We need a 25-slot cassette for 8 inch wafer frames, for dicing shops that carry frames between the saw, storage and the next machine. It has to work in loaders they already own and stack with the cassettes they already have. So the body is fixed at 288 mm wide, 276 deep and 205 high, and nothing may stand more than 2 mm out at the sides. It rests on its two bottom edges, with the first shelf 12.5 mm above the seat and the rest at 6.34 mm pitch, each within 0.1 mm. The loader's guides need two pairs of crosswise edges, 15 mm apart and 6 to 9 mm above the seat, centred 33 mm ahead of and 109 mm behind mid-depth. Existing cassettes stack on 5 mm pins, 5 mm high, 276 mm apart and 6 mm behind mid-depth.

The frames are steel, 1.2 mm thick, 276 mm over the flats and 296 mm across the round corners, about 215 g each with a wafer. They must seat with their centres 6 mm behind mid-depth and keep 3 mm of support each side when pushed hard over. One gloved hand carries the full cassette, so design for three times its weight and leave 25 mm for fingers. Keep it under 3.2 kg empty. Frames must stay in even mouth down, with nothing loose to lose, and the mouth must be completely clear for unloading. People will also lean a hand on the bottom, say 100 N. It gets wet from diced wafers and is washed or wiped with isopropanol.

We'll make 1,200 a year and I want the build cost under 180 euros. We're a general machine shop with sheet metal, turning, milling, welding and assembly. Local suppliers do plastics, castings, springs, extrusions, printing, plating and painting.

---

**What the frames and the hand ask for**

Twenty-five loaded frames weigh 25 × 0.215 = 5.4 kg, or 53 N. With a body near 2.8 kg the full cassette weighs about 80 N, so three times that is 240 N, and I design for a carrying load of 250 N. One frame puts only about 1 N on each shelf. The shelves are therefore a matter of accuracy, and the strength is needed in the carrying path and the lock.

The height is nearly spent before I start. The top slot ends 169.5 mm above the seat, and anything used for carrying must disappear below 205 mm so that another cassette can stand on top.

**An open rack**

Two slotted side plates hold the frames. Closing the box with 3 mm aluminium panels above and below would take about 1.18 kg of panel and bring the cassette to about 3.4 kg, over the limit. Panels of 2 mm would meet the mass, but have no edge thick enough for an M3 thread. I use one 92 mm wide bridge at the top and two slim bars at the foot, together about 0.55 kg. The open rack also drains.

**Twenty-five shelves in 12 mm plates**

A 4.4 mm web in each plate leaves 279.2 mm between slot bottoms, so a 276 mm frame has 1.6 mm of play each way. Tooth tips stand 264 mm apart. A centred frame overlaps each tooth by 6 mm, and by 4.4 mm on the poorer side at full play.

Slots are 4.84 mm high, which leaves 1.5 mm teeth. Over the first 8 mm from the mouth each flank opens by 0.3 mm, and a 5 mm chamfer on the inner front edge guides the frame in sideways.

Milling each plate from solid would turn about 37% of it into chips in the slots alone. I start from a 6063 extrusion with the comb already in it, and one die serves both hands. An extrusion will not hold 0.1 mm on shelf height, so every slot is finish-milled in the same set-up as the seating edge.

**Seating a round corner**

A square stop would touch the frame's round corner on an edge. Each rear stop has a 30° bevel, tangent to the 296 mm circle, and this sets the frame's centre 6 mm behind mid-depth. The stop is sawn from flat bar and milled with two equal bevels, so one piece fits either side. Its two M3 screws pass through slot centres and cut no tooth.

**Carrying it with one hand**

A fixed handle cannot stack. A single folding bail would let the cassette roll about its one hinge line. Two folding handles, pivoted 54 mm apart, lean together over the middle and close a triangle in the hand. Their rear legs are about 7.5 mm longer than the front ones, so the cassette hangs about 5° nose up and the frames lean away from the mouth.

The handles fold between ribs and lips on the bridge. The ribs are cut away for the grips, and this is the bridge's weakest section. Each end carries 125 N at a 72 mm lever, or 9,000 N·mm, and the floor and lips there give about 42 MPa, low for 6063-T6. The bridge is a sawn extrusion with milled ends. At each end its floor runs on as a 1.5 mm ledge under the plate's top band. The ledge carries the plate, so the four M4 screws only hold the joint home.

Each handle lifts 125 N, and raised it leans 26°, which makes 139 N along its legs. With all of that at mid-grip over a 78 mm span, the 8 × 7.6 mm cored section sees about 38 MPa. At 2,400 handles a year, pockets on both faces would take a lot of milling, so I die-cast them in A380. The die asks for draft and even walls. Both faces are alike, so the same casting serves left and right.

**Keeping frames in, mouth down**

A loose rod across the mouth would get lost. I use a captive 4 mm wire bail on an upright axis near the right plate's front edge. Parked, its long leg lies in a groove outside the plate. The groove is 3 mm deep: at 2.5 mm the leg would stand 1.8 mm out, and play at the pivot could use up the last 0.2 mm. It swings 312° round the front edge until the leg stands before the frames' round corners and crosses all 25 slots.

The angle matters. At 40° off the plate the arms are 10° past dead centre, so a sliding frame presses them onto their stop. Short of dead centre, the same push would open the lock.

Mouth down and without friction, the frames lie against the left slot bottoms and the corner contact multiplies 53 N to 53 / 0.635 = 83 N on the leg. Taken as a simply supported beam, that is 83 × 183.2 / 8 / 6.28 = 300 MPa, on top of up to 88 × 37 / 6.28 = 520 MPa from the wire's own springing, which eases as the push grows. Three times the push in a jolt, and the spreading when the wire is fitted, call for spring-temper 301, not soft wire.

The bail is bent narrower than it sits, so its inturned ends press on the floors of two blind holes and no fastener is needed. The ends of a 3 mm wire would start to lift off near 87 N, little above 83, and a jolt could let the frames fall. At 4 mm and the same bends they hold to about 87 × (4/3)⁴ = 275 N, against 3 × 83 = 249 N. A wedge left standing in the plate stops the lower arm at both ends of its swing, and a small ridge beside each rest holds it there, against about 18 N at the leg.

**The foot**

The bars' 15 mm flanges give the loader its edges. Each flange ends in a 1 mm tongue against a groove floor in the plate, so the bars set the width at the foot. Lugs below take M3 screws from underneath. With 100 N at mid-span, the bending moment of 6,600 N·mm gives about 70 MPa. The bar would sag 1.3 mm, but a flat table meets it after 1 mm.

**Finish and bought parts**

The 6063 pieces are anodised, the handles painted, and the wire and fasteners stainless. Dowels, spring pins and screws are bought in standard sizes. Shared shapes, one comb die and bought hardware are what serve the 180 euro aim.

**Putting it together**

- Lay the handles in the bridge and drive in four spring pins.
- Press a stacking pin into each plate and screw on its rear stop.
- Screw the left plate to the bridge, slide in the bars and bring up the right plate.
- Tighten the bridge screws on a flat table with the ledges home, then fit the bar screws from below.
- Spread the wire with a tool and let both ends into their holes.

**Check against the brief**

- Body 288 × 276 × 205 mm: met. The parked wire stands 1.3 mm out, against 2 allowed.
- Stacking: met. The pins match at 5 mm thick and high, 276 mm apart and 6 mm behind mid-depth, and bridge and folded handles stay below 205 mm, at 204.5 and 204.3.
- Shelves within 0.1 mm: to be tested. Shelves 1, 13 and 25 are toleranced at 0.05 mm. The other 22 have only ISO 2768-m, which allows 0.2 mm or more, so the 0.05 mm must be put on all 25 before release.
- Guide edges: met, 15 mm apart and 6 to 9 mm above the seat, centred 33 mm ahead of and 109 mm behind mid-depth.
- Frame centre 6 mm behind mid-depth: to be tested with a gauge frame.
- Support when pushed over: met, 4.4 mm against 3.
- Empty mass: met, 2.75 kg against 3.2.
- Three times full weight: about 42 MPa in the bridge and 38 in the handles, against yields near 170 for 6063-T6 and 160 for A380; the assembled joints are to be tested.
- Finger room: not met. The 25 mm is there, about 30 mm at the shorter front end, but the grip is only 71 mm long inside and a man's bare hand is about 85 mm across. Before release the handles and the bridge around them must be made wider, by an amount to be found in a trial with gloved hands, at some cost in mass. The bridge's rebate ends 49 mm ahead of mid-depth and the right plate's step for the wire begins at 60, so a bridge more than 22 mm wider needs the step moved too.
- Frames held mouth down: to be tested. I estimate that the wire's ends start to lift off their floors near 275 N, against 249 N for three times the push on the leg. But the ends, sprung 10 mm, press with 88 N, and spreading them 15 mm more for fitting takes the wire to about 88 × 25/10 × 37 / 6.28 = 1,300 MPa, where it may set and lose some of its hold. The hold must therefore be tested on a fitted wire. If it falls below 249 N, the wire's inturned ends and their holes must both be made shorter, so that the wire is spread less in fitting. Its bends are only 2.5 mm in radius inside, tight for hard wire 4 mm thick, and must be checked for cracks on the same piece. The frames can also slide 6.4 to 8.3 mm before the wire stops them, and then stand 0.4 to 2.3 mm out of the mouth. Unless the buyer agrees to that, the leg must come to rest more than 2.3 mm further back. It is a lock for carrying and tipping, not for a drop on the mouth.
- Nothing loose, mouth clear: met. Closing the wire needs about 27 mm free in front and 33 mm at the side.
- 100 N on the bottom: about 70 MPa at the bar's middle, against the same 170; the screwed lugs at its ends are to be tested.
- Washing: the anodised and stainless pieces suit it, the handles' paint is to be tested with isopropanol, and the blind holes must be blown dry.
- Cost: not costed, so the 180 euros stay open until suppliers' prices and our own hours are added up, before release.

The wider grip needed before release is not in the model yet: it still has the handles with the 71 mm grip and the bridge made to suit them.

The right plate's bottom edge is relieved for the wire over its front 78 mm, so it seats only behind that. Whether the existing loaders need that stretch is still to be asked of the buyer.

I accept two more trade-offs. The parking groove leaves 1.4 mm of web behind the slots. The handle pins sit in blind holes, so replacing a handle needs an extractor.

design.py (build123d, millimetres) builds the pieces and their assembly, and ends with product, the parts list, where each made piece names the folder of its shop programs. Its other words: bodies: what moves as one, the first standing still; joins: how the copies of a body hold; joints: a tree, each at 0 in the pose drawn; holds_by: the pair that keeps a setting, or hand, or load; flexible: thin and springy; stops: copies that meet at the end of a range; order: each copy with the way it comes from, and how far; show: about six seconds of the product at work; carries: the load of its use; yearly: how many are made in a year; spec: the ratings, loads, sizes and flows of such a product; tolerances: datums, sizes and fits that matter, by piece.

FILE: design.py
from math import asin, cos, degrees, radians, sin, tan

from build123d import *


# Body
width, depth, height = 288, 276, 205
plate_t = 12
inner = width / 2 - plate_t  # tooth tips, 264 apart
front, rear = -depth / 2, depth / 2

# Slots for the film frame 200 (276 over flats, 296 outside, 1.2 thick); bottoms 279.2 apart
slots, pitch, first_shelf = 25, 6.34, 12.5
slot_w, slot_d = 4.84, 7.6
slot_z = [first_shelf + slot_w / 2 + i * pitch for i in range(slots)]
frame_t, frame_y = 1.2, 6  # a frame, and its middle when it lies against the stops
entry = 5  # chamfer on the inner front edge
flare, flare_l = 0.3, 8  # each flank opens towards the mouth, and leaves the tooth a blunt nose
band = 12  # full-thickness bands below and above the cover channel
channel_z = (slot_z[-1] + slot_w / 2 + band, height - band)
corner_r = 2.5  # milled inside corners

# Bridge
bridge_w, bridge_h, floor_t, lip_t = 92, 11.5, 3, 3
bridge_z = height - band
rib_y = (17, 35)
gap_x = (60, 87)  # ribs cut away for the grips
profile_r = 0.4  # corners of the extrusions
bridge_screw_y, bridge_screw_z = 29, 199
cbore_d, cbore_h = 8, 4.5
bridge_screw_l, bridge_tap_l, bridge_hole_l = 16, 10.5, 13
ledge_l, ledge_t = 1.5, 2.5  # the floor runs on under each plate's top band, and levels and carries the plate
rebate_w, rebate_d, rebate_r = 98, 2, 2.2

# Handles
pivot_x, pivot_z = 27, 200.5
pivot_d, pivot_l, pivot_hole_l = 3, 18, 19
eye_d = 3.5  # passes the spring pin at its free size
handle_t, leg_w, grip_w = 7.6, 7, 8
leg_y = (rib_y[1] + bridge_w / 2 - lip_t) / 2
reach, slant = 51, 5.5  # pivot to the middle of the grip's outer face; the rear leg is the longer
handle_r, handle_wall, divider, divider_x = 3, 1.75, 2, 24
grip_pocket_pitch = 27
web_t, draft, core_draft = 2, 2, 5
droop = degrees((pivot_z - handle_t / 2 - bridge_z - floor_t) / (reach + handle_r))  # the grip lies on the floor while the eyes clear it
handle_up, handle_over = 116.4, 169.6  # grips meet; one handle alone falls over onto the ribs

# Cross bars
bar_y = (-33, 109)
bar_z, bar_h, bar_w = 1, 8, 15
flange_t, core_t, lug_w = 3, 3, 13
keel_w, keel_h = 6, bar_h - flange_t - core_t
lug_top = bar_z + keel_h + core_t
tongue, groove_w = 1, 3.6  # the flange ends in a groove along each plate, 0.3 clear above and below
groove_z = lug_top - (groove_w - flange_t) / 2
lug_l, lug_t, pocket_w, pocket_d = 8.5, 2.5, 20, 10
bar_screw_x, bar_screw_pitch, bar_screw_l = 5, 6.5, 6
bar_tap_l, bar_hole_l = 4.5, 5.5  # blind and flat-bottomed, so that the first shelf stays whole

# Rear stops
stop_y = rear - 53.6
stop_l, stop_w, stop_t = 174, 12, 5
stop_bevel, stop_angle = 2, 30  # the bevel lies flat on the frame's rim
stop_screw_z = (slot_z[0], slot_z[-2])
stop_screw_l, csink_d, csk_head_d = 16, 7.1, 6.72

# Stacking pins
pin_y, pin_d, pin_out = 6, 5, 5
pin_l, pin_hole_d = 12, 4.97
pin_hole_h = pin_l - pin_out  # the pin is pressed home
socket_d, socket_h, socket_csink_d = 6, 6, 9  # finds the pin of the cassette below from 2.5 aside

# Lock
step_y, step_z, relief_h = -60, channel_z[0], 5.2
wire_d, wire_r, arm = 4, 4.5, 37
pinch = 4  # degrees of overbend at each corner and each third of the long leg: both ends press on their holes' floors with 88 N
lock_x, lock_y = plate_t / 2, -126
wire_z = (2.8, 186)
wire_ends, wire_chamfer = (first_shelf - 1, step_z - 8), 0.3
lock_hole_d, lock_csink_d = 4.2, (7.5, 5)  # the lower countersink clears the wire's bend, the upper leads its end in
park_w, park_d, park_flare, park_gap = 6, 3, 3, 0.3
parked = degrees(asin((plate_t - park_d + wire_d / 2 + park_gap - lock_x) / arm))
shut = 40  # degrees off the plate: 10 past dead centre, so that the frames press the arm on its stop; they can slide 6 to 8
lock_swing = 360 - parked - shut
park_y = (lock_y + arm * cos(radians(parked)), step_y - park_w / 2)
wedge_z, wedge_span = 0.5, (6, 12)  # stops the lower arm at both ends of its swing
ridge_r, ridge_off, ridge_span = 0.9, 1.63, (5, 6.5)  # detents: the arm dips 0.5 under each, with 18 N at the leg

m3, m3_clear, m4, m4_clear = 3, 3.4, 4, 4.5
BASE = (Align.CENTER, Align.MIN)
UP = (Align.CENTER, Align.CENTER, Align.MIN)
DOWN = (Align.CENTER, Align.CENTER, Align.MAX)
bar_screw_y = [y + s * bar_screw_pitch / 2 for y in bar_y for s in (-1, 1)]


def symmetric(half):
    return half + [(-u, v) for u, v in reversed(half)]


def beside_arm(side, along, off):
    """A point of the right plate, along the arm at rest (1 parked, -1 shut) and off its axis, away from the wedge."""
    angle = radians(parked if side > 0 else shut)
    return lock_x + side * (along * sin(angle) + off * cos(angle)), lock_y + along * cos(angle) - off * sin(angle)


wedge_outline = [beside_arm(side, along, -wire_d / 2) for side in (-1, 1) for along in wedge_span[::side]]
bridge_section = symmetric([(bridge_w / 2, 0), (bridge_w / 2, bridge_h), (bridge_w / 2 - lip_t, bridge_h), (bridge_w / 2 - lip_t, floor_t),
                            (rib_y[1], floor_t), (rib_y[1], bridge_h), (rib_y[0], bridge_h), (rib_y[0], floor_t)])
bar_section = symmetric([(keel_w / 2, 0), (keel_w / 2, keel_h), (lug_w / 2, keel_h), (lug_w / 2, keel_h + core_t),
                         (bar_w / 2, keel_h + core_t), (bar_w / 2, bar_h)])
stop_section = symmetric([(stop_w / 2, 0), (stop_w / 2, stop_t - stop_bevel), (stop_w / 2 - stop_bevel / tan(radians(stop_angle)), stop_t)])


def side_plate():
    """What both plates share, drawn right-handed with the tooth tips on x = 0."""
    with BuildPart() as plate:
        with BuildSketch(Plane.YZ):
            Rectangle(depth, height, align=BASE)
        extrude(amount=plate_t)
        chamfer(plate.edges().filter_by(Axis.Z).group_by(Axis.X)[0].sort_by(Axis.Y)[0], entry)
        with BuildSketch(Plane.YZ):  # frame slots and cover channel
            flank = [(rear, slot_w / 2), (front + flare_l, slot_w / 2), (front, slot_w / 2 + flare)]
            with Locations(*[(0, z) for z in slot_z]):
                Polygon(*flank, *[(y, -z) for y, z in reversed(flank)], align=None)
            with Locations((0, channel_z[0])):
                Rectangle(depth, channel_z[1] - channel_z[0], align=BASE)
        extrude(amount=slot_d, mode=Mode.SUBTRACT)
        with BuildSketch(Plane.YZ):  # groove for the bars' tongues
            with Locations((0, groove_z)):
                Rectangle(depth, groove_w, align=BASE)
        extrude(amount=tongue, mode=Mode.SUBTRACT)
        with BuildSketch(Plane.YZ):  # pockets for the bars' lugs
            with Locations(*[(y, 0) for y in bar_y]):
                RectangleRounded(pocket_w, 2 * lug_top, corner_r)
        extrude(amount=pocket_d, mode=Mode.SUBTRACT)
        with BuildSketch(Plane.YZ):  # rebate for the bridge's ledge
            with Locations((0, bridge_z)):
                RectangleRounded(rebate_w, 2 * ledge_t, rebate_r)
        extrude(amount=rebate_d, mode=Mode.SUBTRACT)
        with Locations(Plane.YZ.offset(plate_t)):
            with Locations((-bridge_screw_y, bridge_screw_z), (bridge_screw_y, bridge_screw_z)):
                CounterBoreHole(m4_clear / 2, cbore_d / 2, cbore_h)
            with Locations(*[(stop_y, z) for z in stop_screw_z]):
                CounterSinkHole(m3_clear / 2, csink_d / 2, counter_sink_angle=90)
        with Locations((plate_t / 2, pin_y, height)):
            Hole(pin_hole_d / 2, pin_hole_h)
        with Locations(Location((plate_t / 2, pin_y, 0), (180, 0, 0))):
            CounterSinkHole(socket_d / 2, socket_csink_d / 2, socket_h, 90)
        with Locations(*[(bar_screw_x, y, lug_top) for y in bar_screw_y]):  # M3
            Cylinder(m3 / 2, bar_hole_l, align=UP, mode=Mode.SUBTRACT)
    return plate.part


def make_left_plate():
    return mirror(side_plate(), Plane.YZ)


def make_right_plate():
    blank = side_plate()
    with BuildPart() as plate:
        add(blank)
        with BuildSketch(Plane.YZ):  # step and relief, in which the wire's arms swing
            with Locations((front, height)):
                RectangleRounded(2 * (step_y - front), 2 * (height - step_z), corner_r)
            with Locations((front, 0)):
                Rectangle(2 * (step_y - front), 2 * relief_h)
        extrude(amount=plate_t, mode=Mode.SUBTRACT)
        with BuildSketch(Plane.YZ.offset(plate_t)):  # parking grooves; the first clears the wire's bends
            with Locations(*[(y, 0) for y in park_y]):
                Rectangle(park_w, step_z + corner_r, align=BASE)
            with Locations(*[(park_y[0] - park_w / 2, z) for z in (relief_h, step_z)]):
                RegularPolygon(park_flare, 4)
        extrude(amount=-park_d, mode=Mode.SUBTRACT)
        with Locations(Location((lock_x, lock_y, relief_h), (180, 0, 0))):  # blind pivot holes
            CounterSinkHole(lock_hole_d / 2, lock_csink_d[0] / 2, wire_ends[0] - relief_h, 90)
        with Locations((lock_x, lock_y, step_z)):
            CounterSinkHole(lock_hole_d / 2, lock_csink_d[1] / 2, step_z - wire_ends[1], 90)
        with BuildSketch(Plane.XY.offset(wedge_z)):  # wedge between the arm's two places of rest
            Polygon(*wedge_outline, align=None)
        extrude(amount=relief_h - wedge_z)
        for side in (-1, 1):  # half-round detent ridges
            start, end = (Vector(*beside_arm(side, along, ridge_off), relief_h) for along in ridge_span)
            with BuildSketch(Plane((start + end) / 2, x_dir=end - start, z_dir=(0, 0, 1))):
                SlotCenterToCenter((end - start).length, 2 * ridge_r)
                split(bisect_by=Plane.XZ)
            revolve(axis=Axis(start, end - start))
        split(bisect_by=Plane.YZ)
    return plate.part


def make_bridge():
    with BuildPart() as bridge:
        with BuildSketch(Plane.YZ) as section:
            Polygon(*bridge_section, align=None)
            fillet(section.vertices(), profile_r)
        extrude(amount=inner + ledge_l, both=True)
        with BuildSketch(Plane.XY.offset(ledge_t)):  # ends cut back to the ledges
            with GridLocations(2 * inner + ledge_l, 0, 2, 1):
                Rectangle(ledge_l, bridge_w)
        extrude(amount=bridge_h, mode=Mode.SUBTRACT)
        with BuildSketch(Plane.XY.offset(floor_t)):
            with GridLocations(sum(gap_x), 0, 2, 1):
                Rectangle(gap_x[1] - gap_x[0], 2 * leg_y)
        extrude(amount=bridge_h, mode=Mode.SUBTRACT)
        for s in (-1, 1):
            with Locations(*[Location((x, s * bridge_w / 2, pivot_z - bridge_z), (-s * 90, 0, 0)) for x in (-pivot_x, pivot_x)]):
                Hole(pivot_d / 2, pivot_hole_l)
            with Locations(*[Location((s * inner, y, bridge_screw_z - bridge_z), (0, s * 90, 0)) for y in (-bridge_screw_y, bridge_screw_y)]):
                Hole(m4 / 2, bridge_hole_l)
    return bridge.part


def grip_x(y):
    """The outer face of the slanted grip."""
    return reach + y * tan(radians(slant))


def handle_casting():
    """Pivot on the y axis; alike on both faces, so that it serves left and right."""
    y_out, y_in, eye_r = leg_y + leg_w / 2, leg_y - leg_w / 2, handle_t / 2
    with BuildPart() as handle:
        with BuildSketch() as outline:
            Polygon((-2 * eye_r, -y_out), (grip_x(-y_out), -y_out), (grip_x(y_out), y_out), (-2 * eye_r, y_out), (-2 * eye_r, y_in),
                    (grip_x(y_in) - grip_w, y_in), (grip_x(-y_in) - grip_w, -y_in), (-2 * eye_r, -y_in), align=None)
            fillet([v for v in outline.vertices() if v.X > 0 and abs(v.Y) > leg_y], handle_r)
            fillet([v for v in outline.vertices() if v.X > 0 and abs(v.Y) < y_in + 0.1], handle_r / 2)
        extrude(amount=eye_r, taper=draft)
        fillet(handle.edges().group_by(Axis.Z)[-1].filter_by(lambda e: e.center().X > 0), 0.5)
        with BuildSketch(Plane.XZ):  # round ends
            with Locations((reach, 0)):
                SlotCenterToCenter(2 * reach, handle_t)
        extrude(amount=bridge_w, both=True, mode=Mode.INTERSECT)
        with BuildSketch(Plane.XY.offset(eye_r)):  # cored pockets
            with Locations(Location((reach - grip_w / 2, 0), -slant)):
                with GridLocations(0, grip_pocket_pitch, 1, 3):
                    RectangleRounded(grip_w - 2 * handle_wall, grip_pocket_pitch - divider, 1.2)
            for y in (-leg_y, leg_y):
                for x0, x1 in ((eye_r, divider_x - divider / 2), (divider_x + divider / 2, grip_x(y) - grip_w)):
                    with Locations(((x0 + x1) / 2, y)):
                        RectangleRounded(x1 - x0, leg_w - 2 * handle_wall, 1.2)
        extrude(amount=web_t / 2 - eye_r, taper=core_draft, mode=Mode.SUBTRACT)
        fillet(handle.edges().filter_by_position(Axis.Z, web_t / 2 - 0.01, web_t / 2 + 0.01).filter_by(Plane.XY), 0.8)
        mirror(about=Plane.XY)
    return handle.part


def make_handle():
    casting = handle_casting()
    with BuildPart() as handle:
        add(casting)
        with Locations(Plane.XZ):
            Hole(eye_d / 2)
    return handle.part


def make_cross_bar():
    with BuildPart() as bar:
        with BuildSketch(Plane.YZ) as section:
            Polygon(*bar_section, align=None)
            fillet(section.vertices(), profile_r)
        extrude(amount=inner + lug_l)
        with Locations((inner + tongue, 0, keel_h + core_t)):  # flange cut back to the tongue
            Box(lug_l, bar_w, flange_t, align=(Align.MIN, Align.CENTER, Align.MIN), mode=Mode.SUBTRACT)
        with Locations((inner, 0, 0)):  # underside cut back to the lug
            Box(lug_l, bar_w, keel_h + core_t - lug_t, align=(Align.MIN, Align.CENTER, Align.MIN), mode=Mode.SUBTRACT)
        with Locations(*[(inner + bar_screw_x, s * bar_screw_pitch / 2) for s in (-1, 1)]):
            Hole(m3_clear / 2)
        mirror(about=Plane.YZ)
    return bar.part


def make_rear_stop():
    """Lies along x, its back on z = 0."""
    with BuildPart() as stop:
        with BuildSketch(Plane.YZ):
            Polygon(*stop_section, align=None)
        extrude(amount=stop_l / 2, both=True)
        with GridLocations(stop_screw_z[1] - stop_screw_z[0], 0, 2, 1):
            Hole(m3 / 2)
    return stop.part


def make_lock_wire():
    """Pivot on the z axis, arms along +y."""
    low, high = wire_ends
    with BuildPart() as wire:
        with BuildLine(Plane.YZ):
            FilletPolyline((0, low), (0, wire_z[0]), (arm, wire_z[0]), (arm, wire_z[1]), (0, wire_z[1]), (0, high), radius=wire_r)
        with BuildSketch(Plane.XY.offset(low)):
            Circle(wire_d / 2)
        sweep()
        chamfer([f.edge() for f in wire.faces().filter_by(GeomType.PLANE)], wire_chamfer)
    return wire.part


def make_bridge_screw():
    with BuildPart() as screw:  # ISO 4762
        Cylinder(3.5, 4, align=UP)
        chamfer(screw.edges().sort_by(Axis.Z)[-1], 0.35)
        Cylinder(m4 / 2, bridge_screw_l, align=DOWN)
        with BuildSketch(Plane.XY.offset(4)):
            RegularPolygon(1.5, 6, major_radius=False)
        extrude(amount=-2.2, mode=Mode.SUBTRACT)
    return screw.part


def make_stop_screw():
    with BuildPart() as screw:  # ISO 10642
        Cone(m3 / 2, csk_head_d / 2, (csk_head_d - m3) / 2, align=DOWN)
        Cylinder(m3 / 2, stop_screw_l, align=DOWN)
        with BuildSketch():
            RegularPolygon(1, 6, major_radius=False)
        extrude(amount=-1.3, mode=Mode.SUBTRACT)
    return screw.part


def make_bar_screw():
    with BuildPart() as screw:  # ISO 7380
        Cylinder(2.85, 1.65, align=UP)
        fillet(screw.edges().sort_by(Axis.Z)[-1], 1.4)
        Cylinder(m3 / 2, bar_screw_l, align=DOWN)
        with BuildSketch(Plane.XY.offset(1.65)):
            RegularPolygon(1, 6, major_radius=False)
        extrude(amount=-1.1, mode=Mode.SUBTRACT)
    return screw.part


def make_stacking_pin():
    with BuildPart() as pin:  # ISO 2338
        Cylinder(pin_d / 2, pin_l, align=UP)
        chamfer(pin.edges().filter_by(GeomType.CIRCLE), 0.5)
    return pin.part


def make_spring_pin():
    with BuildPart() as pin:  # ISO 8752, 3.3 to 3.5 across when free; drawn closed in its hole and without its slit
        Cylinder(pivot_d / 2, pivot_l, align=DOWN)
        chamfer(pin.edges().filter_by(GeomType.CIRCLE), 0.25)
        Hole(pivot_d / 2 - 0.6)
    return pin.part


if __name__ == "__main__":
    handle, bar, stop = make_handle(), make_cross_bar(), make_rear_stop()
    bridge_screw, stop_screw, bar_screw = make_bridge_screw(), make_stop_screw(), make_bar_screw()
    stacking_pin, spring_pin = make_stacking_pin(), make_spring_pin()
    sides, sunk = (-1, 1), (csink_d - csk_head_d) / 2
    assembly = Compound(children=[
        Location((-inner, 0, 0)) * make_left_plate(),  # Left plate-1
        Location((inner, 0, 0)) * make_right_plate(),  # Right plate-1
        Location((0, 0, bridge_z)) * make_bridge(),  # Bridge-1
        Location((-pivot_x, 0, pivot_z), (0, 180 - droop, 0)) * handle,  # Handle-1
        Location((pivot_x, 0, pivot_z), (0, droop, 0)) * handle,  # Handle-2
        *[Location((0, y, bar_z)) * bar for y in bar_y],  # Cross bar
        *[Location((s * inner, stop_y, sum(stop_screw_z) / 2), (0, -s * 90, 0)) * stop for s in sides],  # Rear stop
        Location((inner + lock_x, lock_y, 0), (0, 0, -parked)) * make_lock_wire(),  # Lock wire-1
        *[Location((s * (inner + plate_t / 2), pin_y, height + pin_out - pin_l)) * stacking_pin for s in sides],  # Stacking pin
        *[Location((s * pivot_x, t * bridge_w / 2, pivot_z), (-t * 90, 0, 0)) * spring_pin for t in sides for s in sides],  # Spring pin
        *[Location((s * (width / 2 - cbore_h), t * bridge_screw_y, bridge_screw_z), (0, s * 90, 0)) * bridge_screw for s in sides for t in sides],  # Bridge screw
        *[Location((s * (width / 2 - sunk), stop_y, z), (0, s * 90, 0)) * stop_screw for s in sides for z in stop_screw_z],  # Stop screw
        *[Location((s * (inner + bar_screw_x), y, lug_top - lug_t), (180, 0, 0)) * bar_screw for s in sides for y in bar_screw_y],  # Bar screw
    ])


def copies(name, first, last):
    return [f"{name}-{n}" for n in range(first, last + 1)]


def fit_side(plate, n, s):
    """A plate takes its pin and stop, and is screwed to the bridge."""
    return [{"group": plate.lower(), "steps": [
                {"put": [f"{plate}-1"]},
                {"put": [f"Stacking pin-{n}"], "from": [0, 0, 1], "travel": 15},
                {"put": [f"Rear stop-{n}"], "from": [-s, 0, 0], "travel": 15},
                {"put": copies("Stop screw", 2 * n - 1, 2 * n), "from": [s, 0, 0], "travel": 25}]},
            {"put": [f"@{plate.lower()}"], "from": [s, 0, 0], "travel": 30},
            {"put": copies("Bridge screw", 2 * n - 1, 2 * n), "from": [s, 0, 0], "travel": 25}]


anodised = {"material": "aluminium 6063-T6", "finish": "dark grey anodised"}
product = {
    "name": "8 inch wafer frame cassette, 25 slots",
    "yearly": 1200,
    "pieces": {
        "Left plate": {"folder": "left_plate", **anodised},
        "Right plate": {"folder": "right_plate", **anodised},
        "Bridge": {"folder": "bridge", **anodised},
        "Cross bar": {"folder": "cross_bar", **anodised},
        "Rear stop": {"folder": "rear_stop", **anodised},
        "Handle": {"folder": "handle", "material": "aluminium A380", "finish": "dark grey paint"},
        "Lock wire": {"folder": "lock_wire", "material": "stainless spring steel 301", "finish": "stainless steel", "flexible": True},
        "Stacking pin": {"bought": f"ISO2338 {pin_d}x{pin_l}", "material": "stainless steel 304", "finish": "stainless steel"},
        "Spring pin": {"bought": f"spring pin ISO 8752 {pivot_d} x {pivot_l}, stainless", "material": "stainless spring steel 301", "finish": "stainless steel", "grams": 0.6},
        "Bridge screw": {"bought": f"ISO4762 M4x{bridge_screw_l}", "material": "stainless steel 304", "finish": "stainless steel"},
        "Stop screw": {"bought": f"ISO10642 M3x{stop_screw_l}", "material": "stainless steel 304", "finish": "stainless steel"},
        "Bar screw": {"bought": f"ISO7380 M3x{bar_screw_l}", "material": "stainless steel 304", "finish": "stainless steel"},
    },
    "bodies": {"frame": ["Left plate-1"], "left handle": ["Handle-1"], "right handle": ["Handle-2"], "lock": ["Lock wire-1"]},
    "joins": [["Stacking pin-1", "Left plate-1", "press"], ["Stacking pin-2", "Right plate-1", "press"],
              *[[pin, "Bridge-1", "press"] for pin in copies("Spring pin", 1, 4)]],
    "joints": [  # a handle's range is with the other folded; raised together they stop on each other at handle_up
        {"name": "left handle", "type": "hinge", "on": "frame", "moves": "left handle", "at": [-pivot_x, 0, pivot_z], "axis": [0, 1, 0],
         "range": [0, handle_over], "holds_by": "hand"},
        {"name": "right handle", "type": "hinge", "on": "frame", "moves": "right handle", "at": [pivot_x, 0, pivot_z], "axis": [0, -1, 0],
         "range": [0, handle_over], "holds_by": "hand"},
        {"name": "lock", "type": "hinge", "on": "frame", "moves": "lock", "at": [inner + lock_x, lock_y, step_z], "axis": [0, 0, -1],
         "range": [0, lock_swing], "holds_by": ["Lock wire-1", "Right plate-1"]},
    ],
    "stops": [
        *[{"joint": joint, "at": at, "between": [copy, "Bridge-1"]}
          for joint, copy in (("left handle", "Handle-1"), ("right handle", "Handle-2")) for at in (0, handle_over)],
        *[{"joint": "lock", "at": at, "between": ["Lock wire-1", "Right plate-1"]} for at in (0, lock_swing)],
    ],
    "order": [  # all screws are set with low-outgassing thread lock
        {"put": ["Bridge-1"]},
        {"put": ["Handle-1", "Handle-2"], "from": [0, 0, 1], "travel": 20},
        {"put": copies("Spring pin", 1, 2), "from": [0, -1, 0], "travel": 25},
        {"put": copies("Spring pin", 3, 4), "from": [0, 1, 0], "travel": 25},
        *fit_side("Left plate", 1, -1),
        {"put": copies("Cross bar", 1, 2), "from": [1, 0, 0], "travel": 20},
        *fit_side("Right plate", 2, 1),  # the bridge screws are tightened on a flat table, with the ledges home in their rebates
        {"put": copies("Bar screw", 1, 8), "from": [0, 0, -1], "travel": 20},  # with the cassette lying on its rear edges
        {"put": ["Lock wire-1"], "from": [1, 0, 0], "travel": 20},  # spread by 15 with a tool, and let into both countersinks at once
    ],
    "show": [
        {"move": {"lock": lock_swing}, "seconds": 2},
        {"move": {"left handle": handle_up, "right handle": handle_up}, "seconds": 1.3},
        {"move": {"left handle": 0, "right handle": 0}, "seconds": 1.2},
        {"move": {"lock": 0}, "seconds": 1.7},
    ],
    "tolerances": {plate: {"general": "ISO 2768-mK", "datums": [[s * plate_t / 2, stop_y, 0], [0, 0, height - band / 2], [s * plate_t / 2, rear, height - band / 2]],
                           "features": [{"at": [s * slot_d / 2, 0, z - slot_w / 2], "place": 0.05} for z in slot_z[::slots // 2]]}  # shelves 1, 13 and 25
                   for plate, s in (("Left plate", -1), ("Right plate", 1))},
    "carries": [{"on": ["Left plate-1", "Right plate-1"], "newtons": 53}],  # 25 frames with wafers
    "spec": {  # the size includes the parked wire and the pins
        "size": [width + wire_d + park_gap - park_d, depth, height + pin_out], "grams": 2750, "wafer": 200, "range_c": [15, 40],
        "mates": [["Right plate-1", "frame slots 200", [0, frame_y, first_shelf + slots // 2 * pitch + frame_t / 2], [0, 0, 1]]],  # the slots of both plates
        "loads": [{"on": "Bridge-1", "newtons": 250, "way": [0, 0, 1], "at": [0, 0, pivot_z]},  # three times the full weight; it enters by the four pins
                  {"on": "Handle-2", "newtons": 125, "way": [1, 0, 0], "at": [pivot_x + reach - grip_w, 0, pivot_z]},
                  {"on": "Lock wire-1", "newtons": 53, "way": [0, -1, 0], "at": [inner + beside_arm(1, arm, 0)[0], park_y[0], slot_z[slots // 2]]},
                  {"on": "Cross bar-1", "newtons": 100, "way": [0, 0, -1], "at": [0, bar_y[0], bar_z + bar_h]}],  # a hand leans on it
    },
}
